Hand-over note: visit to an operator of table tennis training halls

They rent tables by the hour, run the machines themselves and pay for every repair. They want a practice robot that hangs on the middle of a table's end, throws balls to the player, catches the returns in a net and feeds them back in. They expect to take 1,000 a year.

**Play**
- Top, back and side spin, in any mixture
- Ball speed up to 20 m/s
- Both far corners of a 2,740 x 1,525 mm table, with balls leaving from 25 degrees up to 10 degrees down
- 100 balls a minute, each free to go somewhere else than the last
- Release height adjustable by hand over 120 mm
- 100 balls on board
- Catching area at least 1.2 m wide and 550 mm high above the table

**What it must fit**
- Competition balls, 40 mm and 2.7 g; the largest measure 40.6
- Table tops 15 to 50 mm thick, with aprons reaching 80 mm below the playing surface
- No more than 350 mm of floor behind the table
- Our 24 V, 5 A adapter (5.5 x 2.5 plug), with about 40 W drawn in play
- Our control box: nine-pole plug, RS-485, latching stop key that must kill all motion

**Use**
- Heated halls with dust and lint, six hours a day
- One person carries it, so 7 kg at most, and folds the net without tools
- People rest a hand on the catching frame: allow 20 N
- Hall staff change worn parts with hex keys

**Money**
Works cost should stay near 400 euros. We are a small sports equipment maker. New tools must be earned back within three years, and assembly is two people with hand tools.

---

**What the table and the player ask**

The far corners lie atan(762.5/2,740) = 15.5° off the middle. At 100 balls a minute there is on average 0.6 s to re-aim. The machine hangs behind the table: 6 kg about 110 mm behind the edge gives 6.5 N m, which the underside of the top must hold.

**Spin in any direction**

1. *Three driven wheels around the ball.* One wheel ties spin to speed. Two give spin about one axis only, unless the whole head rolls. Three with separate speeds tilt the spin axis electrically. The upper two stand 132° either side of the lower one.

2. *90 mm foam tyres straight on the motor shafts.* 20 m/s needs 4,240 rpm; the controller allows 6,000, or 28 m/s at the rim. A 20 m/s ball carries 0.54 J, so 100 a minute take 0.9 W and as much again in slip, about 0.0014 N m per wheel. The motors give 0.028 N m, so gears would only add wear. Their own ball bearings carry the wheels.

3. *A gap that follows wear.* The wheels leave a 36 mm circle for the 40 mm ball. Each motor mount swings on one M5 screw, 43 mm behind its wheel. A 3 mm dowel in a 4 mm hole limits the swing to 2.4° each way, or 1.8 mm at the wheel, so the circle can be set from about 32.4 to 39.6 mm with a gauge and a hex key.

**Aiming without moving the head**

4. *A deflector, not a swinging head.* Three wheel units of about 0.9 kg, 80 mm off the axis, need roughly 0.14 N m to cross the table in 0.3 s. A servo could do it, but would flex the motor leads with every ball. Two 17 g vanes need about 0.001 N m.

5. *Throw 45° upward, always turn the ball down.* Every wanted launch angle then lies below the throw, and one plate above the ball covers them all. It swings from about 7° to 32° to the throw; a clean rebound doubles the angle.

6. *Vanes for side aim.* They stand 43 mm apart, open 5.5° toward the front and yaw 15° each way. The struck vane then lies at 9.5°, for a clean rebound of 19°. They are steel, because aluminium of that size weighs 6 g and recoils too readily from a 2.7 g ball. The yoke runs on a servo spline above and a bronze bush below, which takes the side blow off the spline. At 315°/s the full 30° takes 0.1 s.

7. *Rubber between ball and pitch servo.* The link rod slides between two buffers. I estimate 7 N in the rod from a 20 m/s ball on the plate at 24°, and 14 N from 28 m/s at 31°. On a 12 mm crank, 14 N is at most 0.17 N m against the servo's 0.18 peak.

**From the trough back to the wheels**

8. *Feeder under the table.* A hopper above the wheels would feed by gravity, but 100 balls last one minute and someone must then refill it. A trough below the net collects by itself. Its floors fall 10.8° to a mouth, and a four-pocket rotor pushes the balls up the tube.

9. *Soft rotor, strong gear motor.* About 15 balls stand in the tube at the top setting: 41 g, or 0.4 N on a 32 mm arm, 0.013 N m. The 0.7 N m motor is there for jams. The TPU vanes, 4 mm thick, bend past a caught ball, and reversing clears a dented one. Two finger wheels reach 16 mm above the mouth's rims to break bridges, driven by a crossed belt so that they sweep toward the rotor.

10. *Telescopic tube.* The 45 mm upper tube slides in the lower one through 135 mm, with four rings to read. A knob presses a jaw onto it. Holding a 2 kg head at a friction of 0.15 on two sides takes about 65 N.

**Hanging on the table, catching the returns**

11. *Tongue above, legs below.* The tongue lies 27 mm onto the table. Two 3 mm steel legs press up through pads 111 mm in from the edge, about 29 N each.

12. *The table's corners carry the net.* Without support there, 20 N at an arm's end, 0.75 m out, would roll the base with 15 N m. A bracket lays each arm on the table's corner. What remains is 20 N x 245 mm = 4.9 N m of twist at the hinge.

**Wires and the stop key**

13. One 12-core cable with a 15-pole plug serves the head; each motor and servo on it has its own keyed plug. The board sits on the base's front lid. The stop key feeds a relay's coil, so it cuts every motor and servo whatever the controller does. The wheels would coast on, so two small relays on the same line drop out with it and lay 10 ohms across each wheel motor. A motor gives 0.028 N m at 1.15 A, or 0.024 N m per ampere, and so about 15 V at 6,000 rpm; with roughly 1 ohm of winding that drives 1.4 A. I estimate 0.000034 kg m² per wheel, so the time constant is 0.000034 x 11 / 0.024² = 0.65 s, and a tenth of the speed is left after 1.5 s. Relays and resistors take about 5 of the board's 59 cm².

**Making 1,000 a year**

The cost aim and tool payback settle two things. The three wheel units share one hub, guard, cover and mount, so each mould makes 3,000 pieces a year. The base is sheet, since a large moulded shell would be hard to earn back.

- Injection moulded: ABS guards, covers, hood, cap and feed housings, with draft and 1.8 to 3 mm main walls; glass-filled nylon hubs, reamed afterwards; acetal yoke and crank; TPU rotor, with a side core for its pin.
- Laser cut, folded where needed: aluminium side plates, lid, mounts, spine, actuator plate and net plates; steel legs and vanes; stainless pitch plate and nut plates; acetal finger wheels and rod eye; PET wear strips. Inner bend radius equals thickness.
- Milled aluminium: tongue and carrier, which hold bores and angled faces.
- Turned: shafts, pulleys, trunnion, outlet ring. The link rod is threaded brass wire.
- Tube: upper tube bent at 90 mm radius, sized with a 42 mm steel ball and gauged with a 41 mm one; lower tube and uprights sawn; net arms bent.
- Tyres moulded in foam; cloth cut and sewn.
- Bought: motors, servos, bushes, belt, sockets, pads, knob, fasteners.

**Putting together and mending**

1. Gear motor, stirrer, housings and rotor on the right side plate; then the left plate.
2. Tongue, lower tube, pulleys, belt and covers.
3. Board and lid, legs, net frame; the bolts into its hinge plate go last.
4. Carrier, deflector and upper tube; then the wheel units, each set to the gauge.
5. Head into base, knob, plug, cloth, corner brackets.

For a new tyre, unplug the servos, undo the two spine bolts, draw the deflector forward, slacken the hub's set screw and slide the wheel off.

**Check against the brief**

- Spin mixtures: to be tested.
- 20 m/s: the rims reach 28; speed after the plate to be tested.
- Corners: clean rebound 19° against 15.5°, less some recoil; to be tested. After a clean rebound the ball clears the hood by only about 0.5 mm. A 40.6 mm ball is 0.3 mm larger in radius and meets the vane sooner, so it may touch: the hood's cheeks must be set wider.
- 25° up, 10° down: estimated 32° up, 15° down; to be tested.
- 100 balls a minute: 35 rpm offers 140 pockets, so 71% must fill; to be tested. Dusty, sticky balls are the risk. Either servo's full sweep takes about 0.1 s of the 0.43 s between two full pockets.
- Height: met, 135 mm against 120.
- Largest ball, 40.6 mm: met in the tube, as a 41 mm gauge must roll through each bent tube; open at the hood.
- 100 balls: met; loosely packed they need 5.6 litres, and the trough, drawn taut, holds about 19 below its outer bars.
- Catching area: 1,320 mm wide against 1,200, met; 613 mm high at the poles against 550, sag between them to be tested.
- Table: thickness met; pads suit tops of 12 to 70 mm, and the legs pass at 92 mm under an apron that stands within 70 mm of the edge. The pads bear behind it, so the robot is held low until they are past. The operator must be asked how far in the aprons stand; beyond 70 mm the legs need changing.
- Behind the table: met, 289 of 350 mm over the lock pins' rings.
- Mass: 6.0 kg estimated, to be weighed.
- Folding without tools: met; unhook the loops, pull two pins, fold.
- Supply: met, 4.2 of 5 A with every load at its limit, of which wheels and feeder take 3 x 1.15 + 0.22 = 3.67 A; 40 W in play to be measured.
- Control box: met, with a nine-pole socket and an RS-485 line.
- Stop key: power to every motor and servo is cut, and the brake resistors bring the wheels to a tenth of their speed in about 1.5 s by calculation; their run-down is to be tested.
- 20 N hand: to be tested at the hinge flanges.
- Six hours a day: tyre, belt, motor brush and servo life to be tested in dust and lint; a servo may move 36,000 times a day, so change intervals must be set.
- Hex-key repairs: wheels and feeder to be tried with hall staff; missed at the link rod, whose M3 lock nuts need a 5.5 mm spanner when its rubber buffers are worn; collars with hex-socket screws must replace them. Self-locking clinch nuts in the right side plate and the net's hinge plate let hex keys open the feeder, where lock nuts would also need 7 and 8 mm spanners. All M2 screws have hex sockets, as cross-heads at the cap and pitch servo would need a driver. A worn rotor is changed together with its shaft, since its spring pin needs a punch.
- Cost: not costed; shared wheel parts and the sheet base serve it. Parts and labour must be priced against 400 euros.
- Tool payback in three years: not shown; the moulds' price must be set against their saving on 3,000 robots.
- Assembly by two with hand tools: to be tried; clinch nuts need a press, so sheet parts must come with them fitted.

One danger I don't accept: the wheels' open faces and the nip can be reached by fingers. Before release, the deflector's cap, now about 4 mm from the upper wheels' collars, must be cut back to make room for screwed-on covers that close each face and the sides of the nip, leaving only the ball's way out; what a finger meets through there has to be proved harmless at 6,000 rpm, and the covers add mass and work to a tyre change. The model doesn't have this yet: its cap is uncut and the covers are missing.

Weak spots still open: the pitch servo has little in hand at full speed, so the rod's force must be measured at 28 m/s and the wheels' speed capped if it exceeds the estimated 14 N; a badly bent tube would trap balls, hence the gauge; the feeder has no hatch, so one must be added unless the operator agrees to dismantle it for a stubborn jam; the head's lead junction is no catalogue part and must be made for us.

design.py (build123d, millimetres) builds the pieces and their assembly, and ends with product, the parts list, where each made piece names the folder of its shop programs. Its other words: bodies: what moves as one, the first standing still; joins: how the copies of a body hold; joints: a tree, each at 0 in the pose drawn; after: joints that move first; holds_by: the pair that keeps a setting, or hand, or load; loose: taken away before the rest moves; stops: copies that meet at the end of a range; loops: pins that close a linkage; couples: gears, screws, belts and cables; cables: drawn only; order: each copy with the way it comes from, and how far; show: about six seconds of the product at work; stands: false if it is held, hung or bolted down; mounted: what a wall, door or bench holds; comes_out: pulls right out; along: threaded on before the wire is fixed; slings: cloth or cord fast to two bodies; bends: pressed aside as the other moves; in_place: wound, tied or threaded where it sits; yearly: how many are made in a year; spec: the ratings, loads, sizes and flows of such a product; drives: what moves each axis; tools: tool points with their payload. Part 1 of 4:

FILE: design.py
"""Table tennis robot with three throwing wheels, a steered deflector, a ball feeder and a catching net."""

from math import asin, atan2, cos, degrees, hypot, radians, sin, sqrt, tan

from build123d import *


BALL = 40  # ITTF ball
TABLE = 275  # playing surface above the lowest point; the table's end is y = 0
SHEET, THIN = 2, 1.5  # sheet metal
DOWEL_SEAT = 2.97  # reamed for a 3 mm dowel to be pressed in
SHUT_OFF = 3  # the lean of edges along which a mould's halves shut on each other
UP = Align.CENTER, Align.CENTER, Align.MIN
DOWN = Align.CENTER, Align.CENTER, Align.MAX

# Tubes; heights count from the playing surface
TUBE_Y = 55
TUBE_D, TUBE_WALL, TUBE_BEND = 45, 1.5, 90
SIZING_BALL, BALL_GAUGE = TUBE_D - 2 * TUBE_WALL, 41  # a steel ball pushed through rounds the bend again; the gauge must then roll through by itself
TUBE_FOOT = -102  # at the lowest setting it stands on the feed housing
SLEEVE_D, SLEEVE_WALL, SLEEVE_TOP = 50, 2.3, 17
RING_TOP, RING_PITCH, RINGS, RING_W, RING_DEEP = 80, 45, 4, 1.5, 0.25  # one ring for each head height
SINK = RING_TOP - SLEEVE_TOP
RISE = (RINGS - 1) * RING_PITCH - SINK
KNOB_Z, JAW_W, JAW_L, JAW_SLIT, KEY_Z = 0, 16, 57, 2.5, 6.5  # the knob presses a jaw cut from the lower tube; a set screw keys that tube

# Head: X runs ahead along the throw from the nip, Y to the right, Z above
TILT = 45
NIP_AHEAD, NIP_Z = 100, 255
WHEEL_D, WHEEL_W, NIP_D = 90, 22, 36
WHEEL_OUT = (WHEEL_D + NIP_D) / 2
SPREAD = 132  # from the lower wheel to each upper one
UNITS = (0, 1), (-SPREAD, 1), (SPREAD, -1)  # angle and hand: lower, left, right
CARRIER_D, CARRIER_BACK, CARRIER_L, CARRIER_BORE, CARRIER_FILLET = 62, -62, 26, 45.3, 4.5
FIN_T, FIN_OUT = 6.5, 41
GRIP_ANGLES, GRIP_Z, DOG_D, DOG_L = (235, 325), 9, 3.5, 1.3  # two set screws whose dog points enter the tube's wall, which clocks and keeps the head
SPLICE_DOWN, SPLICE_W, SPLICE_L = 27, 26, 20
PLUG_PITCH, PLUG_T, PLUG_L, PLUG_IN, PLUG_GRIP = 2, 4.5, 6.8, 4, 0.04  # JST PH
MOTOR_PLUGS, SERVO_PLUGS = ((-68, 1, -32.5), (-70, -1, -32.5), (-70, 1, -26.5)), ((-67.5, -1, -26.5), (-76.5, -1, -26.5))  # on the splice: ahead, side, above
OUTLET_D, OUTLET_L, OUTLET_SEAT, OUTLET_PRESS = 46.5, 8, 8, 0.08
OUTLET_GROOVE = 3.15, 0.6  # width and depth; a set screw in it keeps the ring when cold shrinks it

# Wheel unit: Z runs from the wheel's middle toward the motor, Y toward the nip
HUB_D, HUB_RIM, HUB_WEB, HUB_BOSS, HUB_NOSE, HUB_SCREW_Z = 52, 2.6, (-6, -3), 14, -18, -14
COLLAR = 8, 16, 8  # DIN 705 set collar on the hub's nose: bore, outside, width; its screw passes through the nose to the shaft's flat
SHAFT_D, SHAFT_FLAT = 5, 0.5
MOUNT_Z, MOUNT_T, MOUNT_D, MOUNT_END = 19, 6, 60, 7
SWING_BACK, SWING_OUT, DOWEL_OFF, DOWEL_HOLE = 43, 35, 12, 4
SWING = degrees(2 * asin((DOWEL_HOLE - 3) / 4 / DOWEL_OFF))
SWING_Y = WHEEL_OUT - SWING_OUT
MOTOR_Z = MOUNT_Z + MOUNT_T
MOTOR_D, MOTOR_L, MOTOR_BOSS, MOTOR_SCREWS, MOTOR_TABS = 35.8, 50, 13, 25, 11.8  # 540 can
GUARD_D, GUARD_RIM, GUARD_WALL, GUARD_EDGE, GUARD_TAPER = 108, -13, 2, 5, 1
GUARD_CUT, GUARD_STEP, GUARD_STEP_Z = 17, 8.5, 14
COVER_Z = MOTOR_Z + GUARD_WALL
COVER_WALL, COVER_FOOT = 2, MOTOR_Z + 0.8  # the gate's vestige under the skirt stays clear of the mount
COVER_LINE = (29.7, COVER_Z), (21.6, 73), (16.3, 84)  # radius at the foot, the crease and the end
FLUTE_OUT, FLUTE_ANGLE, FLUTE_R, EAR_T = 29.5, 8, 2.9, 2
FLUTES = [(s * FLUTE_OUT * cos(radians(FLUTE_ANGLE)), FLUTE_OUT * sin(radians(FLUTE_ANGLE))) for s in (1, -1)]
NOTCH_ANGLE, VENT_OUT = 39, 10.5

# Deflector, in the head's frame
DECK = 42  # top of the spine and of the hood's roof
SPINE_T, SPINE_LOW, SPINE_TAIL, SPINE_BOLTS, SPINE_SCREWS = 6, (-24, 27), (36, 47), (-56, -42), (-12, 0)
SPINE_BOLT_Z = sum(SPINE_TAIL) / 2
HOOD_W, HOOD_WALL, HOOD_DRAFT, HOOD_FRONT, HOOD_BAND, HOOD_LOW = 79, 3, 0.7, 97, 25, -28
HOOD_REAR = (58, DECK), (57, 18), (40, -6), (39, -25)  # the cheek's rear edge, clear of the guards
HOOD_CHIN, HOOD_NOSE_Z = ((60, HOOD_LOW), (84, HOOD_LOW)), -2.5
HOOD_BROW = HOOD_FRONT + (DECK - HOOD_BAND) * tan(radians(HOOD_DRAFT)), HOOD_BAND
HOOD_NOSE = HOOD_BROW[0] + (HOOD_BAND - HOOD_NOSE_Z) * tan(radians(SHUT_OFF)), HOOD_NOSE_Z  # below the band the cheek's front edge leans forward
HOOD_TAIL, HOOD_TAIL_W, BAND_STEP = 49.5, 40, 0.6  # the band stands a little behind the cheeks' edges
HOOD_ROOT_R = 1  # inside corners, kept small against sink marks on the outer faces
HOOD_SCREWS = [(a, s * 14.5) for a in (53, 60) for s in (1, -1)]
ROD_SLOT_AT, ROD_SLOT = 85, (12, 8)
CAP_WALL, CAP_EDGE, CAP_W, CAP_TOP_W, CAP_TOP = 1.8, 5, 46, 42.6, 105
CAP_FRONT, CAP_BROW, CAP_RIDGE, CAP_NAPE, CAP_BACK = 93.5, 89.5, 40, (-17, 76), -20
SKIRT_W, SKIRT_TOP, SKIRT_BLEND = 50, 51, 6
CAP_SCREWS, CAP_SCREW_Z = (-8, 52), 48
TRAY_W, TRAY_BACK, TRAY_FRONT, TRAY_LIP, TRAY_SIDES = 45.9, -17, 64.5, 8.8, (-13, 58)
SERVO_LEAD_HOLE, GROMMET_HOLE = (-8, -11), 7
YAW_AT, YAW_RANGE, YAW_EARS = 44, 15, 52  # 15 degrees of the vanes send the ball 16 to 20 aside, past the table's far corners at 15.5; with more it would meet the hood
YOKE_Z, YOKE_T, YOKE_HUB, YOKE_TOP = 31.5, 3.5, 10, 42.4
YAW_BUSH, YAW_PIN_L = (3, 6, 4), 10  # bore, outside, length: on a dowel in the spine it takes the ball's side blow off the servo's spline
HANGERS, HANGER_Y, HANGER_L = (46, 53), 16, 6
VANE_GAP, VANE_TOE, VANE_TAB = 43, 5.5, (42.5, 56.5)  # the vanes open toward the front, so that a ball off one misses the other
VANE_LINE = (45, 12), (45, -17), (66, -37), (79, 3), (58, 18)  # the rear edge stands just ahead of the yaw axis, where the ball passes it at full yaw
NUT_PLATE_W, NUT_PLATE_T = 6.6, 3
# The ball rebounds from plate and vanes at about twice their angle. The plate hangs far enough ahead for the steepest
# ball to clear the lower wheel, and is drawn at that setting
HINGE, HINGE_R, NECK_FROM, NECK_LOW, NECK_TOP = (62, 26), 3, 36, 23.6, 30.5
PITCH, FLAP_W, FLAP_T, FLAP_DROP, FLAP_L, LEVER = 31, 17, 1.2, 5, 31, 26
PIN_PROUD = 1.5  # the hinge and trunnion pins stand out of the ears
STRIP_T, LEAD_L = 0.5, 80
TRUNNION_D, TRUNNION_L = 7, 14
CRANK_AT, CRANK_L, CRANK_T, CRANK_DIP, CRANK_RANGE = (74, 58), 12, 4, 25, (-51, 2)
PITCH_EARS, POST_W, POST_TOP, POST_RELIEF = -3.5, 17, 81, 1.2  # the small servo's upright
TRUNNION_AT = HINGE[0] + LEVER * cos(radians(PITCH)), HINGE[1] - LEVER * sin(radians(PITCH))
CRANK_PIN_AT = CRANK_AT[0] + CRANK_L * cos(radians(CRANK_DIP)), CRANK_AT[1] - CRANK_L * sin(radians(CRANK_DIP))
LINK_L = hypot(CRANK_PIN_AT[0] - TRUNNION_AT[0], CRANK_PIN_AT[1] - TRUNNION_AT[1])
# The rod slides in its eye between two rubber buffers of 5 N/mm, which spare the small servo the ball's blow. A ball of 20 m/s
# on a plate at 24 degrees leaves 0.08 N m at the servo, and one of 28 m/s at 31 degrees leaves 0.15
EYE_W, EYE_T, EYE_BACK, BUFFER_D, BUFFER_L = 7, 6, 3.2, 6, 12
ROD_L, ROD_FOOT, ROD_THREAD = 64, -3, (7, 42)
# Servos: case length, width, length over the ears, ear holes' pitch along and across, their size, case above and below
# the ears, output from the end, collar's diameter and height, spline's diameter and height, its screw
STANDARD_SERVO = 40.4, 20, 54.5, 49.5, 10, 3.4, 10, 26.7, 10.1, 13, 1.6, 5.9, 3.8, 3
MICRO_SERVO = 22.8, 12.2, 32.3, 27.8, 0, 2.2, 6.8, 15.9, 6.1, 11.6, 4, 4.8, 3, 2
SERVO_EAR_T = 2.5

# Base, as (y, z) from the table's edge
INNER = 25.2  # half the room between the side plates
OUTER = INNER + SHEET
TONGUE_W, TONGUE_TAIL_W, TONGUE_BACK, TONGUE_LUG = 86, 57, 94, -24
TONGUE_LINE = (-27, 3), (-8, 10), (29, 13)  # nose, crease and shoulder of the label faces
TONGUE_BORE, LUG_GAP, LUG_R = 50.3, 30, 3
TONGUE_SCREWS = (16, -12), (86, -12)
# Feeder
POCKET_OUT, PASSAGE, TRACK_WALL, TRACK_DRAFT, TRACK_ROOT_R = 32, 44, 3, 0.6, 1.5
ROTOR_AT = TUBE_Y + POCKET_OUT, -217
ROTOR_D, ROTOR_T, ROTOR_HUB, ROTOR_BORE, VANE_T, POCKETS = 90, 10, 22, 10, 4, 4
MOUTH_Z, MOUTH_BACK, RAMP_FOOT, RAMP_TOP = -165, 215, -203, -168
DRAIN = 30, 8  # length and width of the slot that lets grit out of the track
STIRRER_AT, STIRRER_R, STIRRER_T, STIRRER_X = (176, -196), 47, 1.5, 22.5  # a finger wheel beside each rim, reaching 16 above it
STIRRER_HUB, STIRRER_BORE, STIRRER_FLAT, FINGERS, FINGER_W = 22, 8, 3.2, 3, 6
BELT_SPAN = hypot(STIRRER_AT[0] - ROTOR_AT[0], STIRRER_AT[1] - ROTOR_AT[1])
BELT_ANGLE = degrees(atan2(STIRRER_AT[1] - ROTOR_AT[1], STIRRER_AT[0] - ROTOR_AT[0]))
HOUSING_BOLTS = (23, -185), (41, -263), (133, -263), (186, -251)
SPIGOTS, SPIGOT_D, SPIGOT_L = HOUSING_BOLTS[1::2], 7.8, 2  # they line the two halves up
AXLE_D, AXLE_FLAT, AXLE_END, AXLE_PLAY, JOURNAL_D = 6, 0.5, -45.5, 0.04, 5.9  # a journal keeps 0.06 of play in its pressed bush
COUPLING = 15, 5, 20.5  # the rotor shaft's socket end: diameter, from, to
ROTOR_PIN, ROTOR_GRIP = 3, 0.3  # the soft hub is stretched 3% over its shaft
BUSH_D, BUSH_HOLE, BUSH_PRESS, BUSH_SEAT = 8, 12.5, 0.09, 7.95  # pressed into the housing, or into a reamed seat in a side plate
PULLEY_X, PULLEY_D, PULLEY_PITCH, PULLEY_GROOVE, PULLEY_DISC, PULLEY_L = -28.5, 30, 27, 7, (3.5, 10.5), 17
PULLEY_NECK, PULLEY_HUB, PULLEY_SCREW_Z, MAGNET_OUT = 10, 15, 13.8, 9
BELT_D, BELT_PASS = 3, 1.6  # the belt is crossed, so that the fingers sweep toward the rotor; its strands pass each other
GEARBOX_OFF, GEARBOX_RING, GEARBOX_L, GEARBOX_BOSS = 7, 31, 57.3, 12
GEARBOX_SCREWS = [(ROTOR_AT[0] + GEARBOX_RING / 2 * cos(radians(a)), ROTOR_AT[1] - GEARBOX_OFF + GEARBOX_RING / 2 * sin(radians(a))) for a in (30, 150, 270)]
CUP_D, CUP_H, CUP_WALL, CUP_EAR, CUP_EAR_T = 48, 68, 2, 5.5, 2.5
BELT_CUP_D, BELT_CUP_H = 40, 22
CUP_NOTCH_W, CUP_NOTCH_H = 5, 6
CUP_EARS, BELT_CUP_EARS = [(s * (CUP_D / 2 + CUP_EAR), 0) for s in (1, -1)], [(38, s * (BELT_CUP_D / 2 + CUP_EAR)) for s in (1, -1)]
CUP_SCREWS = [(ROTOR_AT[0] + u, ROTOR_AT[1] - GEARBOX_OFF) for u, _ in CUP_EARS]
INDEX_AT = ROTOR_AT[0], ROTOR_AT[1] - 11
INDEX_SCREW = INDEX_AT[0] + 7, INDEX_AT[1]
# Board bay, sockets and legs
LID_TOP, LID_LOW, LID_LIP, LID_SCREWS = -25, -230, 12.5, ((7.5, -35), (7.5, -220))
BOARD_W, BOARD_L, BOARD_T, BOARD_Y, BOARD_Z = 42, 140, 1.6, 6, -104
BOARD_HOLES = [(s * 16, z) for z in (66, 0, -66) for s in (1, -1)]
HEADERS, PLUG_H = {"head": (0, -22), "control": (0, 11), "power": (2, -64), "feed": (10, -46)}, 9.8  # JST XH, mated
HEAD_SOCKET, CONTROL_SOCKET, POWER_SOCKET, GROMMET_AT = (27, -112), (27, -108), (27, -145), (18, -205)
D_SHELL_A, D_SHELL_E = (39.2, 33.3, 24.7), (30.8, 25, 16.4)  # IEC 60807 sizes: flange, screw pitch, shell
LEG_TOP, LEG_H, LEG_TIP_H, LEG_ROOT, LEG_L, LEG_SPLAY, LEG_TAB = -86, 44, 14, (-6, 17), 140, 30, 24  # they pass under a top and apron 90 deep
LEG_T, LEG_SCREWS = 3, ((9, -93), (9, -123))
TABLE_T, PAD_STUD = 25, 75  # the pads screw in and out for tops of 12 to 70

# Net and its frame
NET_Y, POLE_D, POLE_WALL, ARM_WALL, POLE_TAIL, POLE_BEND = 250, 14, 1, 1.5, 9, 35
ARM_PIVOT, ARM_RISE, ARM_L, ARM_FRONT = (50, -235), 16, 728, 5
STOP_D, STOP_L, STOP_OUT = 10, 15, 40
CORNER_BOLTS, UPRIGHT_PIVOT, UPRIGHT_L, UPRIGHT_STOP, POLE_CAP = (630, 668), (650, 20), 650, 30, 3  # folding, an upright passes the fold stop with 12 to spare
WING_FLANGE = 101, -248, -184  # reach, foot and top of the side plate's hinge flange
HINGE_LIP, SHELF_W = 20, 26  # the hinge plate's stiffening lip; the side plate's shelf under the trough
BRACKET_W, BRACKET_REACH, BRACKET_FOOT = 40, 35, 9  # a bracket on each corner of the table carries that arm
CORD_D, CORD_HOLE, BRACKET_EYES = 3, (16.5, -28.5), (13, -22)  # shock cord, and its holes in the side plate and the bracket
CLOTH, HEM, SLEEVE_TURN, CORD_TURN, SEAM, POCKET_L, BINDING = 0.5, 8, 225, 300, 10, 40, 20
MESH_HEM_Z, MESH_CORNER, MESH_STRAP, TROUGH_FRONT, TROUGH_BACK = 16, 615, (550, 575), 12, 239
TROUGH_BALLS = [(-231, 167), (-187, 97), (-107, 96), (237, 188), (-191, 169), (-153, 183), (-113, 180), (-45, 198), (-210, 132), (-169, 134), (-130, 143), (-74, 170), (-91, 133), (-147, 100), (-50, 135),
                (-227, 95), (93, 123), (157, 183), (197, 186), (277, 191), (317, 193), (357, 196), (397, 199), (-90, 188), (-106, 153)]
WHITE_BALLS, NEXT_BALL = (0, 1, 2, 3, 24), -80


def turned(point, angle, about=(0, 0)):
    c, s = cos(radians(angle)), sin(radians(angle))
    return about[0] + point[0] * c - point[1] * s, about[1] + point[0] * s + point[1] * c


BELT_CUP_SCREWS = [turned(ear, BELT_ANGLE, ROTOR_AT) for ear in BELT_CUP_EARS]
STOP_OFF = (POLE_D + STOP_D) / 2
ARM_STOPS = turned((STOP_OUT, -STOP_OFF), ARM_RISE, ARM_PIVOT), (ARM_PIVOT[0] - UPRIGHT_PIVOT[1] - STOP_OFF, ARM_PIVOT[1] + STOP_OUT)
UPRIGHT_AT = turned(UPRIGHT_PIVOT, ARM_RISE, ARM_PIVOT)
CHEEK_HOLES = [*((u, 0) for u in CORNER_BOLTS), UPRIGHT_PIVOT, turned((STOP_OFF, UPRIGHT_STOP), -ARM_RISE, UPRIGHT_PIVOT)]
LOCK_AT = turned((-(POLE_D + 5) / 2 - 0.1, UPRIGHT_STOP), -ARM_RISE, UPRIGHT_PIVOT)  # a pin opposite the stop holds the upright against the mesh's pull
BAR_AT = turned((ARM_L, 0), ARM_RISE, ARM_PIVOT)
POLE_FRONT = NET_Y - POLE_D / 2
RIM_AT = OUTER + SHEET, MOUTH_Z - 2 * SHEET  # the axis of the shelf's bend
RIM_TO_BAR = BAR_AT[0] - RIM_AT[0], BAR_AT[1] - RIM_AT[1]
TROUGH_SLOPE = degrees(atan2(RIM_TO_BAR[1], RIM_TO_BAR[0]) + asin((POLE_D / 2 - 2 * SHEET) / hypot(*RIM_TO_BAR)))
TROUGH_IN = turned((0, 2 * SHEET), TROUGH_SLOPE, RIM_AT)
TROUGH_L = sqrt(hypot(*RIM_TO_BAR) ** 2 - (POLE_D / 2 - 2 * SHEET) ** 2)
SEAM_IN, SEAM_OUT = (turned((u, CLOTH), TROUGH_SLOPE, TROUGH_IN) for u in (0, TROUGH_L))
FRONT_LEAN = degrees(atan2(SEAM_OUT[1] - SEAM_IN[1], TONGUE_BACK - TROUGH_FRONT))
FRONT_H = (TONGUE_BACK - TROUGH_FRONT) / cos(radians(FRONT_LEAN))
REAR_LEAN = degrees(atan2(SEAM_OUT[1] - SEAM_IN[1], TROUGH_BACK - MOUTH_BACK))
REAR_H = (POLE_FRONT - CLOTH - MOUTH_BACK) / cos(radians(REAR_LEAN))
MESH_LOW = SEAM_IN[1] + REAR_H * sin(radians(REAR_LEAN))
MESH_TOP = UPRIGHT_AT[1] + UPRIGHT_L
WING_REACH, WING_LOW = (BAR_AT[0] - UPRIGHT_AT[0] - POLE_D / 2 - CLOTH, NET_Y - 20), BAR_AT[1] + POLE_D / 2 + 2 * CLOTH


def fold(on, start, end, angle, thickness, radius=None):
    """The bend on the edge from start to end of a sheet that lies on the plane `on`, to the right of that edge; and the plane of the flange beyond."""
    a, b = on.from_local_coords(start), on.from_local_coords(end)
    edge, radius = Plane(a, x_dir=b - a, z_dir=on.z_dir), radius or thickness
    height = thickness + radius if angle > 0 else -radius
    axis = Axis(edge.from_local_coords((0, 0, height)), edge.x_dir * (1 if angle > 0 else -1))
    section = Face(Wire.make_polygon([a, b, b + on.z_dir * thickness, a + on.z_dir * thickness]))
    swing = Location((0, 0, height)) * Location((0, 0, 0), (angle, 0, 0)) * Location((0, 0, -height))
    return Solid.revolve(section, abs(angle), axis), Plane(edge.location * swing)


def outline(points, radius=0.0, corners=None):
    """A polygon; the corners listed, or all, are rounded."""
    area = sum(p[0] * q[1] - q[0] * p[1] for p, q in zip(points, [*points[1:], points[0]]))
    with BuildSketch() as sketch:
        Polygon(*(points if area > 0 else points[::-1]), align=None)
        if radius:
            chosen = points if corners is None else [points[k] for k in corners]
            fillet([v for v in sketch.vertices() if any(hypot(v.X - x, v.Y - y) < 1e-4 for x, y in chosen)], radius)
    return sketch.sketch


def bore(at, way, diameter, depth):
    """The room of a round hole that enters at a point."""
    return Solid.make_cylinder(diameter / 2, depth, Plane(at, z_dir=way))


def servo_holes(servo):
    """A servo's ear holes, from its output."""
    length, _, _, pitch, across, *_ = servo
    return sorted({(servo[8] - length / 2 + s * pitch / 2, t * across / 2) for s in (1, -1) for t in (1, -1)})


def fin_plane(angle, hand):
    """The face of the carrier's fin that a motor mount lies on, with its origin at the swing screw; in the carrier's frame."""
    out, side = Vector(sin(radians(angle)), -cos(radians(angle))), Vector(cos(radians(angle)), sin(radians(angle))) * hand
    return Plane(out * SWING_OUT + side * MOUNT_Z + Vector(0, 0, -SWING_BACK - CARRIER_BACK), x_dir=(0, 0, -1), z_dir=side)


# ---------------------------------------------------------------- wheel units


def make_tyre():
    with BuildPart() as tyre:
        Cylinder(WHEEL_D / 2, WHEEL_W)
        fillet(tyre.edges().filter_by(GeomType.CIRCLE), 1)
        Cylinder(HUB_D / 2 + 0.03, WHEEL_W, mode=Mode.SUBTRACT)
    return tyre.part


def hub_body():
    """The hub as moulded, before its holes; every wall has draft from the web."""
    rim, boss, nose, half, (low, high) = HUB_D / 2, HUB_BOSS / 2, COLLAR[0] / 2 - 0.06, WHEEL_W / 2, HUB_WEB
    section = [(0, HUB_NOSE), (nose - 0.08, HUB_NOSE), (nose, HUB_NOSE + COLLAR[2]), (boss - 0.1, HUB_NOSE + COLLAR[2]), (boss, low), (rim - HUB_RIM, low), (rim - HUB_RIM + 0.1, -half), (rim - 0.1, -half), (rim, sum(HUB_WEB) / 2),
               (rim - 0.15, half), (rim - HUB_RIM + 0.25, half), (rim - HUB_RIM, high), (boss, high), (boss - 0.25, half), (0, half)]
    with BuildPart() as hub:
        with BuildSketch(Plane.XZ):
            add(outline(section, 1, (4, 5, 11, 12)))
        revolve(axis=Axis.Z)
    return hub.part


def make_hub():
    with BuildPart() as hub:
        add(hub_body())
        Hole(SHAFT_D / 2)
        add(bore((0, 0, HUB_SCREW_Z), (0, 1, 0), 4.1, HUB_BOSS), mode=Mode.SUBTRACT)
    return hub.part


def make_motor_mount():
    end = SWING_BACK + DOWEL_OFF
    with BuildPart() as mount:
        with BuildSketch() as plan:
            Circle(MOUNT_D / 2)
            with Locations(*FLUTES):
                Circle(4)
            add(outline([(0, 0), (24, 4), (end + MOUNT_END, SWING_Y - MOUNT_END + 3), (end + MOUNT_END, SWING_Y + MOUNT_END), (SWING_BACK - 8, SWING_Y + MOUNT_END), (0, MOUNT_D / 2 - 1)], 5, (2, 3, 4)))
            Circle(MOTOR_BOSS / 2 + 0.1, mode=Mode.SUBTRACT)
        extrude(amount=MOUNT_T)
        with GridLocations(MOTOR_SCREWS, 0, 2, 1):
            Hole(3.4 / 2)
        with Locations(*FLUTES):
            Hole(2.5 / 2)
        with Locations((SWING_BACK, SWING_Y)):
            Hole(5.2 / 2)
        with Locations((end, SWING_Y)):
            Hole(DOWEL_HOLE / 2)  # the dowel in it limits the swing
    return mount.part


def guard_body(wall=0.0):
    """The guard's outside, or with a wall the room in it."""
    with BuildPart() as cup:
        with BuildSketch(Plane.XZ):
            add(outline([(0, GUARD_RIM), (GUARD_D / 2 - wall, GUARD_RIM), (GUARD_D / 2 - GUARD_TAPER - wall, COVER_Z - wall), (0, COVER_Z - wall)], GUARD_EDGE - wall, (2,)))
        revolve(axis=Axis.Z)
    return cup.part


def guard_cutaway():
    """What is left off toward the nip, in two steps with draft."""
    far = GUARD_D
    with BuildPart() as cut:
        with BuildSketch(Plane.YZ):
            add(outline([(GUARD_CUT + 0.5, GUARD_RIM - 1), (GUARD_CUT - 0.5, GUARD_STEP_Z), (GUARD_STEP + 0.25, GUARD_STEP_Z), (GUARD_STEP - 0.25, COVER_Z + 1), (far, COVER_Z + 1), (far, GUARD_RIM - 1)], 1, (1,)))
        extrude(amount=far, both=True)
    return cut.part


def make_guard():
    with BuildPart() as guard:
        add(guard_body())
        add(guard_body(GUARD_WALL), mode=Mode.SUBTRACT)
        add(guard_cutaway(), mode=Mode.SUBTRACT)
        Hole(MOTOR_D / 2 + 0.3)
        with Locations(*FLUTES):
            Hole(2.9 / 2)
    return guard.part


def cover_body(wall=0.0):
    """The motor cover's outside with its flutes and ears, or with a wall the room in it; both reach down almost to the mount."""
    (foot, z0), (crease, z1), (end, z2) = COVER_LINE
    skirt = foot + (foot - crease) * (z0 - COVER_FOOT) / (z1 - z0)
    with BuildPart() as cover:
        with BuildSketch(Plane.XZ):
            add(outline([(0, COVER_FOOT), (skirt - wall, COVER_FOOT), (crease - wall, z1 - wall / 4), (end - wall * 0.7, z2 - wall), (0, z2 - wall)], 1, (3,)))
        revolve(axis=Axis.Z)
        with Locations(*[(x, y, COVER_FOOT) for x, y in FLUTES]):
            if wall:
                Cone(FLUTE_R + 1.5, FLUTE_R + 2.1, 34, align=UP, mode=Mode.SUBTRACT)
            else:
                Cone(FLUTE_R + 0.6, FLUTE_R + 0.5, z0 - COVER_FOOT + EAR_T, align=UP)
                with Locations((0, 0, z0 - COVER_FOOT + EAR_T)):
                    Cone(FLUTE_R, FLUTE_R + 0.5, 28, align=UP, mode=Mode.SUBTRACT)
    return cover.part


def make_motor_cover():
    with BuildPart() as cover:
        add(cover_body())
        add(cover_body(COVER_WALL), mode=Mode.SUBTRACT)
        with Locations((0, GUARD_STEP + 0.5, COVER_Z)):  # this side bears on the guard's floor
            Box(GUARD_D, GUARD_D, 2 * GUARD_WALL, align=(Align.CENTER, Align.MAX, Align.MAX), mode=Mode.SUBTRACT)
        for angle in (NOTCH_ANGLE, 180 - NOTCH_ANGLE):  # the leads leave through the rear one
            with BuildSketch(Plane.YZ.rotated((0, 0, angle)).offset(MOTOR_D / 2)):
                add(outline([(-2.8, MOTOR_Z - 1), (2.8, MOTOR_Z - 1), (2.5, MOTOR_Z + 6), (-2.5, MOTOR_Z + 6)], 2, (2, 3)))
            extrude(amount=MOTOR_D / 2, mode=Mode.SUBTRACT)
        with Locations(*FLUTES):
            Hole(2.9 / 2)
        with Locations((0, VENT_OUT, COVER_LINE[2][1]), (0, -VENT_OUT, COVER_LINE[2][1])):
            Hole(2.5, COVER_WALL + 0.5)
    return cover.part


# ---------------------------------------------------------------- carrier and tubes


def carrier_plan():
    """The carrier seen against the throw: a collar, a fin for each motor mount and one for the spine."""
    with BuildSketch() as plan:
        Circle(CARRIER_D / 2)
        for angle, hand in UNITS:
            add(outline([turned((hand * s, -out), angle) for s, out in ((MOUNT_Z - FIN_T, 15), (MOUNT_Z - FIN_T, FIN_OUT), (MOUNT_Z, FIN_OUT), (MOUNT_Z, 15))], 1.5, (1, 2)))
        add(outline([(SPINE_T / 2, 15), (SPINE_T / 2, SPINE_TAIL[1]), (SPINE_T / 2 + FIN_T, SPINE_TAIL[1]), (SPINE_T / 2 + FIN_T, 15)], 1, (1, 2)))
        roots = [v for v in plan.vertices() if abs(hypot(v.X, v.Y) - CARRIER_D / 2) < 1e-4 and abs(v.Y) > 1e-4]
        fillet(roots, CARRIER_FILLET)
    return plan.sketch


def make_carrier():
    with BuildPart() as carrier:
        extrude(carrier_plan(), CARRIER_L)
        Hole(CARRIER_BORE / 2)
        chamfer(carrier.edges().filter_by(GeomType.CIRCLE).filter_by(lambda e: abs(e.radius - CARRIER_BORE / 2) < 1e-4), 0.4)
        for angle, hand in UNITS:
            fin = fin_plane(angle, hand)
            add(bore(fin.origin, -fin.z_dir, 5, FIN_T + 3), mode=Mode.SUBTRACT)
            add(bore(fin.from_local_coords((DOWEL_OFF, 0)), -fin.z_dir, DOWEL_SEAT, FIN_T + 3), mode=Mode.SUBTRACT)
        for ahead in SPINE_BOLTS:
            add(bore((SPINE_T / 2, SPINE_BOLT_Z, ahead - CARRIER_BACK), (1, 0, 0), 4, FIN_T), mode=Mode.SUBTRACT)
        for angle in GRIP_ANGLES:
            add(bore((0, 0, GRIP_Z), (*turned((1, 0), angle), 0), 5, CARRIER_D / 2), mode=Mode.SUBTRACT)
        add(bore((0, 0, CARRIER_L - OUTLET_SEAT / 2), (*turned((1, 0), GRIP_ANGLES[1]), 0), 3, CARRIER_D / 2), mode=Mode.SUBTRACT)
        add(bore((0, -SPLICE_DOWN, 0), (0, 0, 1), 3, 10), mode=Mode.SUBTRACT)
    return carrier.part


OUTLET_GROOVE_R = CARRIER_BORE / 2 - OUTLET_GROOVE[1]


def outlet_section():
    inner, seat, head = TUBE_D / 2 - TUBE_WALL, (CARRIER_BORE + OUTLET_PRESS) / 2, OUTLET_D / 2
    return [(inner, -OUTLET_SEAT), (seat - 0.4, -OUTLET_SEAT), (seat, 0.8 - OUTLET_SEAT), (seat, 0), (head, 0), (head, OUTLET_L - 0.4), (head - 0.4, OUTLET_L), (inner + 0.4, OUTLET_L), (inner, OUTLET_L - 0.4)]


def make_outlet_ring():
    with BuildPart() as ring:
        with BuildSketch(Plane.XZ):
            add(outline(outlet_section()))
            with Locations((OUTLET_GROOVE_R, -OUTLET_SEAT / 2)):
                Rectangle(2, OUTLET_GROOVE[0], align=(Align.MIN, Align.CENTER), mode=Mode.SUBTRACT)
        revolve(axis=Axis.Z)
    return ring.part


BEND_TANGENT = TUBE_BEND * tan(radians(90 - TILT) / 2)
TUBE_RISER = NIP_Z - NIP_AHEAD * tan(radians(TILT)) - TUBE_FOOT - BEND_TANGENT
TUBE_SPOUT = NIP_AHEAD / cos(radians(TILT)) + CARRIER_BACK + CARRIER_L - OUTLET_SEAT - BEND_TANGENT
RING_HEIGHTS = [RING_TOP - TUBE_FOOT - k * RING_PITCH for k in range(RINGS)]
SPOUT = Pos(0, 0, TUBE_RISER + BEND_TANGENT) * Rot(90 - TILT, 0, 0) * Pos(0, 0, BEND_TANGENT + TUBE_SPOUT + OUTLET_SEAT - CARRIER_L + GRIP_Z)  # the carrier's set screws, on the tube
DOG_HOLES = [Plane(SPOUT * Rot(0, 0, angle) * Plane.YZ.offset(TUBE_D / 2).location) for angle in GRIP_ANGLES]


def make_upper_tube():
    with BuildPart() as tube:
        with BuildLine(Plane.YZ) as path:
            riser = Line((0, 0), (0, TUBE_RISER))
            elbow = JernArc((0, TUBE_RISER), (0, 1), TUBE_BEND, 90 - TILT)
            PolarLine(elbow @ 1, TUBE_SPOUT, 180 - TILT)
        with BuildSketch():
            Circle(TUBE_D / 2)
            Circle(TUBE_D / 2 - TUBE_WALL, mode=Mode.SUBTRACT)
        sweep(path=path.wire())
        with BuildSketch(Plane.XZ):  # the rings that the height is read by
            with Locations(*[(TUBE_D / 2, z) for z in RING_HEIGHTS]):
                Rectangle(2 * RING_DEEP, RING_W)
        revolve(axis=Axis.Z, mode=Mode.SUBTRACT)
        with Locations(*DOG_HOLES):
            Cylinder(DOG_D / 2 + 0.05, 4 * TUBE_WALL, mode=Mode.SUBTRACT)
    return tube.part


def make_lower_tube():
    with BuildPart() as tube:
        Cylinder(SLEEVE_D / 2, SLEEVE_TOP - MOUTH_Z, align=UP)
        Hole(SLEEVE_D / 2 - SLEEVE_WALL)
        with BuildSketch(Plane.XZ):  # two slits free the clamp's jaw
            with Locations((0, SLEEVE_TOP - MOUTH_Z)):
                with GridLocations(JAW_W + JAW_SLIT, 0, 2, 1):
                    SlotCenterToCenter(2 * JAW_L, JAW_SLIT, rotation=90)
        extrude(amount=-SLEEVE_D, mode=Mode.SUBTRACT)
        add(bore((0, 0, KEY_Z - MOUTH_Z), (1, 0, 0), 4.2, SLEEVE_D), mode=Mode.SUBTRACT)
    return tube.part


# ---------------------------------------------------------------- deflector


LEAD_END = HINGE[0] - HINGE_R, NECK_LOW
LEAD_SLOPE = degrees(atan2(SPINE_LOW[1] - LEAD_END[1], LEAD_END[0] - SPINE_LOW[0]))


def make_spine():
    """Its neck passes under the yoke, and carries the yoke's lower pivot and the pitch plate's hinge."""
    low, high = SPINE_TAIL
    with BuildPart() as spine:
        with BuildSketch():
            add(outline([(CARRIER_BACK, low), (-33, low), SPINE_LOW, LEAD_END, (HINGE[0], NECK_LOW), (HINGE[0], HINGE[1] + HINGE_R), (HINGE[0] - 6, NECK_TOP), (NECK_FROM, NECK_TOP), (NECK_FROM, DECK),
                         (-24, DECK), (-30, high), (CARRIER_BACK, high)], 2, (0, 1, 2, 6, 7, 8, 9, 10, 11)))
            with Locations(HINGE):
                Circle(HINGE_R)
        extrude(amount=SPINE_T)
        with Locations(*[(ahead, SPINE_BOLT_Z) for ahead in SPINE_BOLTS]):
            Hole(4.2 / 2)
        with Locations(HINGE):
            Hole(DOWEL_SEAT / 2)
        for ahead in SPINE_SCREWS:
            add(bore((ahead, DECK, SPINE_T / 2), (0, -1, 0), 3, 11), mode=Mode.SUBTRACT)
        add(bore((YAW_AT, NECK_TOP, SPINE_T / 2), (0, -1, 0), DOWEL_SEAT, YAW_PIN_L), mode=Mode.SUBTRACT)
    return spine.part


def make_lead_strip():
    """The white strip that leads from the outlet to the pitch plate."""
    with BuildPart() as strip:
        with BuildSketch():
            RectangleRounded(LEAD_L, SPINE_T, 1.5, align=(Align.MAX, Align.CENTER))
        extrude(amount=STRIP_T)
    return strip.part


def make_actuator_plate():
    """Carries both servos, the hood and the cap."""
    half, post = TRAY_W / 2 - 2 * SHEET, PITCH_EARS - 2 * SHEET
    post_back, post_front = CRANK_AT[0] - POST_W / 2, CRANK_AT[0] + POST_W / 2
    with BuildPart() as plate:
        with BuildSketch():
            add(outline([(TRAY_BACK, -half), (post_front, -half), (post_front, post), (TRAY_FRONT, post), (TRAY_FRONT, half), (TRAY_BACK, half)], 2, (0, 1, 4, 5)))
            with Locations((post_back - POST_RELIEF, post)):
                Circle(POST_RELIEF, mode=Mode.SUBTRACT)  # rounds the corner beside the upright's bend
            with Locations((YAW_AT - 3.5, 0)):
                SlotOverall(21, 14, mode=Mode.SUBTRACT)
            with Locations(*HOOD_SCREWS, *[(YAW_AT + x, y) for x, y in servo_holes(STANDARD_SERVO)]):
                Circle(4.2 / 2, mode=Mode.SUBTRACT)  # clinch nuts and standoffs
            with Locations(*[(ahead, 0) for ahead in SPINE_SCREWS]):
                Circle(3.2 / 2, mode=Mode.SUBTRACT)
            with Locations(SERVO_LEAD_HOLE):
                Circle(GROMMET_HOLE / 2, mode=Mode.SUBTRACT)
        extrude(amount=SHEET)
        for side in (1, -1):
            bend, lip = fold(Plane.XY, *[(ahead, side * half) for ahead in TRAY_SIDES[::side]], 90, SHEET)
            add(bend)
            with BuildSketch(lip):
                add(outline([(0, 0), (TRAY_SIDES[1] - TRAY_SIDES[0], 0), (TRAY_SIDES[1] - TRAY_SIDES[0], TRAY_LIP - 2 * SHEET), (0, TRAY_LIP - 2 * SHEET)], 2, (2, 3)))
            extrude(amount=SHEET)
            for ahead in CAP_SCREWS:
                add(bore((ahead, side * TRAY_W / 2, CAP_SCREW_Z - DECK), (0, -side, 0), 2, SHEET), mode=Mode.SUBTRACT)
        bend, upright = fold(Plane.XY, (post_back, post), (post_front, post), 90, SHEET)
        add(bend)
        output = CRANK_AT[1] - DECK - 2 * SHEET
        with BuildSketch(upright):
            add(outline([(0, 0), (POST_W, 0), (POST_W, POST_TOP - DECK - 2 * SHEET), (0, POST_TOP - DECK - 2 * SHEET)], 3, (2, 3)))
            with Locations((POST_W / 2, output - MICRO_SERVO[8] + MICRO_SERVO[0] / 2)):
                Rectangle(MICRO_SERVO[1] + 0.4, MICRO_SERVO[0] + 0.3, mode=Mode.SUBTRACT)
            with Locations(*[(POST_W / 2, output - x) for x, _ in servo_holes(MICRO_SERVO)]):
                Circle(2 / 2, mode=Mode.SUBTRACT)
        extrude(amount=SHEET)
    return plate.part


def hood_body():
    """The hood's outside, solid, without the tail of its roof."""
    splay = (DECK - HOOD_LOW) * tan(radians(HOOD_DRAFT))
    with BuildPart() as hood:
        with BuildSketch(Plane.YZ):
            add(outline([(-HOOD_W / 2 - splay, HOOD_LOW), (HOOD_W / 2 + splay, HOOD_LOW), (HOOD_W / 2, DECK), (-HOOD_W / 2, DECK)]))
        extrude(amount=2 * HOOD_FRONT)
        with BuildSketch(Plane.XZ):
            add(outline([*HOOD_REAR, *HOOD_CHIN, HOOD_NOSE, HOOD_BROW, (HOOD_FRONT, DECK)]))
        extrude(amount=HOOD_W, both=True, mode=Mode.INTERSECT)
        with BuildSketch(Plane.XY.offset(DECK)):
            with Locations((HOOD_FRONT - BAND_STEP, 0)):
                Rectangle(2 * HOOD_WALL, HOOD_W - 2 * HOOD_WALL, align=(Align.MIN, Align.CENTER))
        extrude(amount=HOOD_BAND - DECK, taper=HOOD_DRAFT, mode=Mode.SUBTRACT)
    return hood.part


def hood_tail():
    return outline([(HOOD_TAIL, -HOOD_TAIL_W / 2), (HOOD_TAIL + 12, -HOOD_TAIL_W / 2), (HOOD_TAIL + 12, HOOD_TAIL_W / 2), (HOOD_TAIL, HOOD_TAIL_W / 2)], 2, (0, 3))


def make_hood():
    slope = tan(radians(HOOD_DRAFT))
    inside = lambda z: HOOD_W / 2 - HOOD_WALL + (DECK - z) * slope
    band = lambda z: HOOD_FRONT - BAND_STEP - HOOD_WALL + (DECK - z) * slope
    roof, low = DECK - HOOD_WALL, HOOD_LOW - 1
    with BuildPart() as hood:
        add(hood_body())
        with BuildPart(mode=Mode.SUBTRACT):
            with BuildSketch(Plane.YZ):
                add(outline([(-inside(low), low), (inside(low), low), (inside(roof), roof), (-inside(roof), roof)]))
            extrude(amount=2 * HOOD_FRONT)
            with BuildSketch(Plane.XZ):  # the band across the front
                add(outline([(band(HOOD_BAND), HOOD_BAND), (2 * HOOD_FRONT, HOOD_BAND), (2 * HOOD_FRONT, DECK), (band(DECK), DECK)]))
            extrude(amount=HOOD_W, both=True, mode=Mode.SUBTRACT)
        fillet(hood.edges().filter_by(lambda e: HOOD_BAND + 1 < e.center().Z < roof + 0.1 and HOOD_REAR[0][0] < e.center().X < band(HOOD_BAND)), HOOD_ROOT_R)
        with BuildSketch(Plane.XY.offset(roof)):
            add(hood_tail())
        extrude(amount=HOOD_WALL)
        with BuildSketch(Plane.XY.offset(roof)):
            with Locations((ROD_SLOT_AT, 0)):
                SlotOverall(*ROD_SLOT)
            with Locations(*HOOD_SCREWS):
                Circle(3.3 / 2)
        extrude(amount=HOOD_WALL, mode=Mode.SUBTRACT)
    return hood.part


def cap_body(wall=0.0):
    """The cap's outside, or with a wall the room in it."""
    top = CAP_TOP - wall
    with BuildPart() as cap:
        with BuildSketch(Plane.XZ):
            add(outline([(CAP_BACK + wall, DECK), (CAP_FRONT - wall, DECK), (CAP_BROW - wall, top), (CAP_RIDGE + wall / 4, top), (CAP_NAPE[0] + wall, CAP_NAPE[1] - wall * 0.6)]))
        extrude(amount=CAP_W, both=True)
        with BuildSketch(Plane.YZ):
            add(outline([(wall - CAP_W / 2, DECK), (CAP_W / 2 - wall, DECK), (CAP_TOP_W / 2 - wall, top), (wall - CAP_TOP_W / 2, top)]))
        extrude(amount=2 * CAP_FRONT, both=True, mode=Mode.INTERSECT)
        fillet(cap.edges().filter_by(lambda e: e.center().Z > DECK + 1), CAP_EDGE - wall)
        middle, length = (CAP_FRONT + CAP_BACK) / 2, CAP_FRONT - CAP_BACK
        for z, more, width in ((DECK, 1, SKIRT_W), (SKIRT_TOP - wall / 6, 0.4, SKIRT_W - 0.3), (SKIRT_TOP + SKIRT_BLEND - wall / 6, -3, CAP_W - 2)):
            with BuildSketch(Plane.XY.offset(z)):
                with Locations((middle, 0)):
                    RectangleRounded(length + more - 2 * wall, width - 2 * wall, CAP_EDGE - wall)
        loft(ruled=True)
    return cap.part


def cap_shell():
    with BuildPart() as cap:
        add(cap_body())
        add(cap_body(CAP_WALL), mode=Mode.SUBTRACT)
    return cap.part


def make_cap():
    with BuildPart() as cap:
        add(cap_shell())
        for ahead in CAP_SCREWS:
            add(bore((ahead, -SKIRT_W, CAP_SCREW_Z), (0, 1, 0), 2.4, 2 * SKIRT_W), mode=Mode.SUBTRACT)
    return cap.part


SPLINE_END = YAW_EARS + SERVO_EAR_T - STANDARD_SERVO[6] - STANDARD_SERVO[10] - STANDARD_SERVO[12]
YAW_PIN_TOP = NECK_TOP + YAW_BUSH[2] + 0.1


def vane_frame(hand):
    """The head's frame as that vane is toed out with it, seen from the yaw axis."""
    return Pos(0, hand * VANE_GAP / 2) * Rot(0, 0, hand * VANE_TOE) * Pos(-YAW_AT, -hand * VANE_GAP / 2)


def yoke_plan():
    back, front, out = VANE_TAB[0] - YAW_AT, VANE_TAB[1] - YAW_AT, HANGER_Y + 4.5
    half = [(-5.5, 4), (back, 12), (back, out), (front, out), (front, 12), (5.5, 4)]
    return outline([*half, *[(x, -y) for x, y in half[::-1]]], 2.5)


def make_yoke():
    with BuildPart() as yoke:
        extrude(yoke_plan(), YOKE_T, taper=1)
        Cone(YOKE_HUB / 2, YOKE_HUB / 2 - 0.2, YOKE_TOP - YOKE_Z, align=UP)
        with Locations((0, 0, SPLINE_END - YOKE_Z)):  # socket for the 25-tooth servo spline, teeth
            Cylinder(STANDARD_SERVO[11] / 2 - 0.02, YOKE_TOP, align=UP, mode=Mode.SUBTRACT)
        Cylinder(YAW_BUSH[1] / 2 - 0.04, SPLINE_END - YOKE_Z - 2.5, align=UP, mode=Mode.SUBTRACT)  # takes the screw's head, and then the bush
        Hole(3.3 / 2)
        with Locations(*[(vane_frame(hand) * Pos(ahead, hand * HANGER_Y)).position for ahead in HANGERS for hand in (1, -1)]):
            Cone(1.55, 1.65, YOKE_T, align=UP, mode=Mode.SUBTRACT)
    return yoke.part


def make_right_vane():
    shoulder, (back, front) = YOKE_Z - HANGER_L - 2 * THIN, VANE_TAB
    reach = VANE_GAP / 2 - THIN - HANGER_Y
    with BuildPart() as vane:
        with BuildSketch():
            add(outline([(back, shoulder), *VANE_LINE, (front, shoulder)], 3, range(1, 6)))
        extrude(amount=THIN)
        bend, tab = fold(Plane.XY, (back, shoulder), (front, shoulder), 90, THIN)
        add(bend)
        with BuildSketch(tab):
            add(outline([(0, 0), (front - back, 0), (front - back, reach + 3.2), (0, reach + 3.2)], 3, (2, 3)))
            with Locations(*[(ahead - back, reach) for ahead in HANGERS]):
                Circle(3.1 / 2, mode=Mode.SUBTRACT)
        extrude(amount=THIN)
    return vane.part


def make_left_vane():
    return mirror(make_right_vane(), Plane.XY)


def make_nut_plate():
    with BuildPart() as plate:
        with BuildSketch():
            SlotOverall(VANE_TAB[1] - VANE_TAB[0], NUT_PLATE_W)
        extrude(amount=NUT_PLATE_T)
        with GridLocations(HANGERS[1] - HANGERS[0], 0, 2, 1):
            Hole(3 / 2)
    return plate.part


def make_pitch_plate():
    """X runs from the hinge to the tip; the underside lies on z = 0."""
    half, eye, rim = FLAP_W / 2 - 2 * FLAP_T, FLAP_DROP - 2 * FLAP_T, 3.6
    ear = [(0, 0), (FLAP_L, 0), (FLAP_L, eye), (LEVER + 2.5, eye + rim), (LEVER - 3, eye + rim), (LEVER - 8, eye + 1.5), (8, eye + 1.5), (3, eye + rim), (-rim, eye + rim), (-rim, 0.5)]
    with BuildPart() as plate:
        with BuildSketch():
            add(outline([(0, -half), (FLAP_L, -half), (FLAP_L, half), (0, half)]))
        extrude(amount=FLAP_T)
        for side in (1, -1):
            start = (0, FLAP_L)[::side][0]
            bend, flange = fold(Plane.XY, *[(u, side * half) for u in (0, FLAP_L)[::side]], 90, FLAP_T)
            add(bend)
            with BuildSketch(flange):
                add(outline([(side * (u - start), v) for u, v in ear], 2, range(3, 10)))
                with Locations(*[(side * (u - start), eye) for u in (0, LEVER)]):
                    Circle(3.1 / 2, mode=Mode.SUBTRACT)
            extrude(amount=FLAP_T)
    return plate.part


def make_wear_strip():
    with BuildPart() as strip:
        with BuildSketch():
            RectangleRounded(FLAP_L - 1, FLAP_W - 4 * FLAP_T - 0.2, 2)
        extrude(amount=STRIP_T)
    return strip.part


def make_trunnion():
    with BuildPart() as trunnion:
        Cylinder(TRUNNION_D / 2, TRUNNION_L)
        chamfer(trunnion.edges().filter_by(GeomType.CIRCLE), 0.4)
        Hole(DOWEL_SEAT / 2)  # a dowel in each end
        add(bore((0, -TRUNNION_D, 0), (0, 1, 0), 3, 2 * TRUNNION_D), mode=Mode.SUBTRACT)
    return trunnion.part


def make_link_rod():
    with BuildPart() as rod:  # M3 at both ends: its nuts set the plate's angle
        Cylinder(3 / 2, ROD_L, align=UP)
        chamfer(rod.edges().filter_by(GeomType.CIRCLE), 0.4)
    return rod.part


CRANK_Y = PITCH_EARS + MICRO_SERVO[6] + MICRO_SERVO[10] + 0.3
EYE_END = CRANK_Y - 0.3


def make_rod_eye():
    """The rod passes along Z; the crank's pin enters along Y."""
    with BuildPart() as eye:
        with BuildSketch():
            add(outline([(-EYE_W / 2, -EYE_BACK), (EYE_W / 2, -EYE_BACK), (EYE_W / 2, EYE_END), (-EYE_W / 2, EYE_END)], 1))
        extrude(amount=EYE_T)
        Hole(3.1 / 2)
        add(bore((0, 0, EYE_T / 2), (0, 1, 0), 3.1, EYE_END), mode=Mode.SUBTRACT)
    return eye.part


CRANK_SOCKET, CRANK_PIN_L, CRANK_BOSS = MICRO_SERVO[12] - 0.3, 12, 2.5


def crank_plan():
    with BuildSketch() as plan:
        with Locations((CRANK_L / 2, 0)):
            SlotCenterToCenter(CRANK_L, 8)
    return plan.sketch

def make_crank():
    with BuildPart() as crank:
        extrude(crank_plan(), CRANK_T, taper=1)
        with Locations((CRANK_L, 0, CRANK_T)):  # the boss lengthens the pin's seat
            Cone(3.5, 3.4, CRANK_BOSS, align=UP)
        Cylinder(MICRO_SERVO[11] / 2 - 0.02, CRANK_SOCKET, align=UP, mode=Mode.SUBTRACT)  # for the 21-tooth servo spline, teeth
        Hole(2.2 / 2)
        add(bore((CRANK_L, 0, 0), (0, 0, 1), 2.95, CRANK_BOSS + CRANK_T), mode=Mode.SUBTRACT)
    return crank.part


# ---------------------------------------------------------------- base and feeder


def tongue_plan():
    (nose, _), _, (shoulder, _) = TONGUE_LINE
    half = [(TONGUE_W / 2, nose), (TONGUE_W / 2, shoulder), (TONGUE_TAIL_W / 2, TONGUE_BACK)]
    return outline([*half, *[(-x, y) for x, y in half[::-1]]], 1.5)


def tongue_lugs():
    """The two lugs that go between the side plates."""
    return [outline([(-INNER, y0), (INNER, y0), (INNER, y1), (-INNER, y1)], LUG_R) for y0, y1 in ((0, TUBE_Y - LUG_GAP / 2), (TUBE_Y + LUG_GAP / 2, TONGUE_BACK))]


def make_tongue():
    top = TONGUE_LINE[2][1]
    with BuildPart() as tongue:
        with BuildSketch(Plane.YZ):
            add(outline([(TONGUE_LINE[0][0], 0), *TONGUE_LINE, (TONGUE_BACK, top), (TONGUE_BACK, 0)]))
        extrude(amount=TONGUE_W / 2, both=True)
        extrude(tongue_plan(), top, mode=Mode.INTERSECT)
        for lug in tongue_lugs():
            extrude(lug, TONGUE_LUG)
        with Locations((0, TUBE_Y)):
            Hole(TONGUE_BORE / 2)
        add(bore((0, TUBE_Y, KNOB_Z), (0, 1, 0), 6, TONGUE_BACK), mode=Mode.SUBTRACT)
        add(bore((0, TUBE_Y, KEY_Z), (1, 0, 0), 4, TONGUE_W), mode=Mode.SUBTRACT)
        for y, z in TONGUE_SCREWS:
            for side in (1, -1):
                add(bore((side * INNER, y, z), (-side, 0, 0), 4, 12), mode=Mode.SUBTRACT)
    return tongue.part


def socket_holes(hand):
    """The D-shell socket on that side: its middle, its sizes and its two screws."""
    (y, z), shell = (HEAD_SOCKET, D_SHELL_A) if hand > 0 else (CONTROL_SOCKET, D_SHELL_E)
    return (y, z), shell, [(y, z + s * shell[1] / 2) for s in (1, -1)]


def side_plate(hand):
    """X is the table's y and Y its z; the net's hinge flange and the trough's shelf fold outward."""
    reach, foot, top = WING_FLANGE
    tail, low, rim, shelf_front = POLE_FRONT - 2 * SHEET, -TABLE, RIM_AT[1], TONGUE_BACK + 4
    on = Plane.XY.offset(0 if hand > 0 else -SHEET)
    socket, shell, socket_screws = socket_holes(hand)
    with BuildPart() as plate:
        with BuildSketch(on):
            add(outline([(0, -0.5), (TONGUE_BACK, -0.5), (TONGUE_BACK, rim), (MOUTH_BACK + 6, rim), (tail - 8, top), (tail, top), (tail, foot), (tail - 8, foot), (140, low), (34, low), (0, -236)], 3, (0, 1, 2, 3, 4, 7, 8, 9, 10)))
            with Locations(ROTOR_AT):
                Circle(BUSH_HOLE / 2, mode=Mode.SUBTRACT)
            with Locations(STIRRER_AT):
                Circle(BUSH_SEAT / 2, mode=Mode.SUBTRACT)
            with Locations(CORD_HOLE):
                Circle(CORD_D / 2 + 0.25, mode=Mode.SUBTRACT)
            with Locations(*TONGUE_SCREWS):
                Circle(4.3 / 2, mode=Mode.SUBTRACT)
            with Locations(*HOUSING_BOLTS):
                Circle((5.4 if hand > 0 else 4.3) / 2, mode=Mode.SUBTRACT)  # the right plate holds clinch nuts
            with Locations(*LEG_SCREWS):
                Circle(6.4 / 2, mode=Mode.SUBTRACT)  # clinch nuts
            with Locations(*LID_SCREWS, *socket_screws, *(GEARBOX_SCREWS if hand > 0 else [])):
                Circle(3.4 / 2, mode=Mode.SUBTRACT)
            with Locations(*(CUP_SCREWS if hand > 0 else BELT_CUP_SCREWS)):
                Circle(4.2 / 2, mode=Mode.SUBTRACT)  # clinch nuts
            with Locations(socket):
                RectangleRounded(11.4, shell[2] + 2.4, 2, mode=Mode.SUBTRACT)
            with Locations(GROMMET_AT):
                Circle(GROMMET_HOLE / 2, mode=Mode.SUBTRACT)
            if hand < 0:
                with Locations(POWER_SOCKET):
                    Circle(12.2 / 2, mode=Mode.SUBTRACT)
                with Locations(INDEX_SCREW):
                    Circle(2 / 2, mode=Mode.SUBTRACT)
        extrude(amount=SHEET)
        bend, flange = fold(on, (tail, top), (tail, foot), 90 * hand, SHEET)
        add(bend)
        root = OUTER + SHEET
        with BuildSketch(flange):
            add(outline([(0, 0), (top - foot, 0), (top - foot, reach - root), (top - foot - 24, reach - root), (0, 20)], 4, (2, 3, 4)))
            with Locations(*[(top - z, x - root) for x, z in (ARM_PIVOT, ARM_STOPS[0])]):
                Circle(5.3 / 2, mode=Mode.SUBTRACT)
        extrude(amount=SHEET)
        bend, shelf = fold(on, (shelf_front, rim), (MOUTH_BACK, rim), (90 - TROUGH_SLOPE) * hand, SHEET)
        add(bend)
        with BuildSketch(shelf):
            add(outline([(0, 0), (MOUTH_BACK - shelf_front, 0), (MOUTH_BACK - shelf_front, SHELF_W), (0, SHELF_W)], 4, (2, 3)))
        extrude(amount=SHEET)
    return plate.part


def make_right_side_plate():
    return side_plate(1)


def make_left_side_plate():
    return side_plate(-1)


HOUSING_DEEP = INNER - TRACK_WALL
TRACK_R, WINDOW_R = POCKET_OUT + PASSAGE / 2, STIRRER_R + 1.5
LUG_TOP, LEDGE = MOUTH_Z + 6, 0.9  # the riser narrows to the upper tube's bore
RAMP_BOSS_R = STIRRER_BORE / 2 + TRACK_WALL + 0.25


def housing_floor():
    """A window in it makes room for the finger wheel."""
    (y, _), foot, (tail, tail_z) = ROTOR_AT, -TABLE + 0.5, HOUSING_BOLTS[-1]
    with BuildSketch() as floor:
        add(outline([(18, LUG_TOP + 1), (TUBE_Y - 19, LUG_TOP + 1), (TUBE_Y - 13, MOUTH_Z), (TUBE_Y + 13, MOUTH_Z), (TUBE_Y + 19, LUG_TOP + 1), (y, LUG_TOP + 1), (y + 7, RIM_AT[1]), (tail + 8, RIM_AT[1]), (tail + 8, tail_z - 7),
                     (138, foot), (40, foot), (27, -255), (27, -197), (18, -191)], 2))
        with Locations(STIRRER_AT):
            Circle(WINDOW_R, mode=Mode.SUBTRACT)
        fillet([v for v in floor.vertices() if abs(hypot(v.X - STIRRER_AT[0], v.Y - STIRRER_AT[1]) - WINDOW_R) < 1e-4], 1.5)
    return floor.sketch


def housing_walls():
    """The walls at the floor: the round track, the riser under the tube, the ramp of the mouth, and the bosses."""
    y, z = ROTOR_AT
    front, back, wall = TUBE_Y - PASSAGE / 2, TUBE_Y + PASSAGE / 2, TRACK_WALL
    seat = TONGUE_BORE / 2
    with BuildSketch() as walls:
        with Locations(ROTOR_AT):
            Circle(TRACK_R + wall)
            Circle(TRACK_R, mode=Mode.SUBTRACT)
            Rectangle(4 * TRACK_R, 2 * TRACK_R, align=(Align.CENTER, Align.MIN), mode=Mode.SUBTRACT)
        add(outline([(front - wall, z), (front, z), (front, MOUTH_Z - 12), (front + LEDGE, MOUTH_Z), (TUBE_Y - seat, MOUTH_Z), (TUBE_Y - seat, LUG_TOP), (TUBE_Y - seat - 2.5, LUG_TOP), (TUBE_Y - seat - 2.5, MOUTH_Z - wall), (front - wall, MOUTH_Z - 2 * wall)]))
        add(outline([(back, z + 12), (back + wall, z + 12), (back + wall, MOUTH_Z - 2 * wall), (TUBE_Y + seat + 2.5, MOUTH_Z - wall), (TUBE_Y + seat + 2.5, LUG_TOP), (TUBE_Y + seat, LUG_TOP), (TUBE_Y + seat, MOUTH_Z), (back - LEDGE, MOUTH_Z), (back, MOUTH_Z - 12)]))
        add(outline([(y + TRACK_R, z), (y + TRACK_R + wall, z), (y + TRACK_R + wall, RAMP_FOOT - 1.5), (MOUTH_BACK + wall, RAMP_TOP - 2), (MOUTH_BACK + wall, MOUTH_Z - 0.5), (MOUTH_BACK, MOUTH_Z - 0.5), (MOUTH_BACK, RAMP_TOP),
                     (y + TRACK_R, RAMP_FOOT)], 2, (2, 7)))
        with Locations(STIRRER_AT):  # a loaded ramp rests on the stirrer's shaft
            Circle(RAMP_BOSS_R)
        fillet([v for v in walls.vertices() if abs(hypot(v.X - STIRRER_AT[0], v.Y - STIRRER_AT[1]) - RAMP_BOSS_R) < 1e-4 and v.Y > STIRRER_AT[1] + 1], 2)
        with Locations(*HOUSING_BOLTS):
            Circle(4.5)
        with Locations(*SPIGOTS):
            Circle(SPIGOT_D / 2 + 1.9)
    return walls.sketch
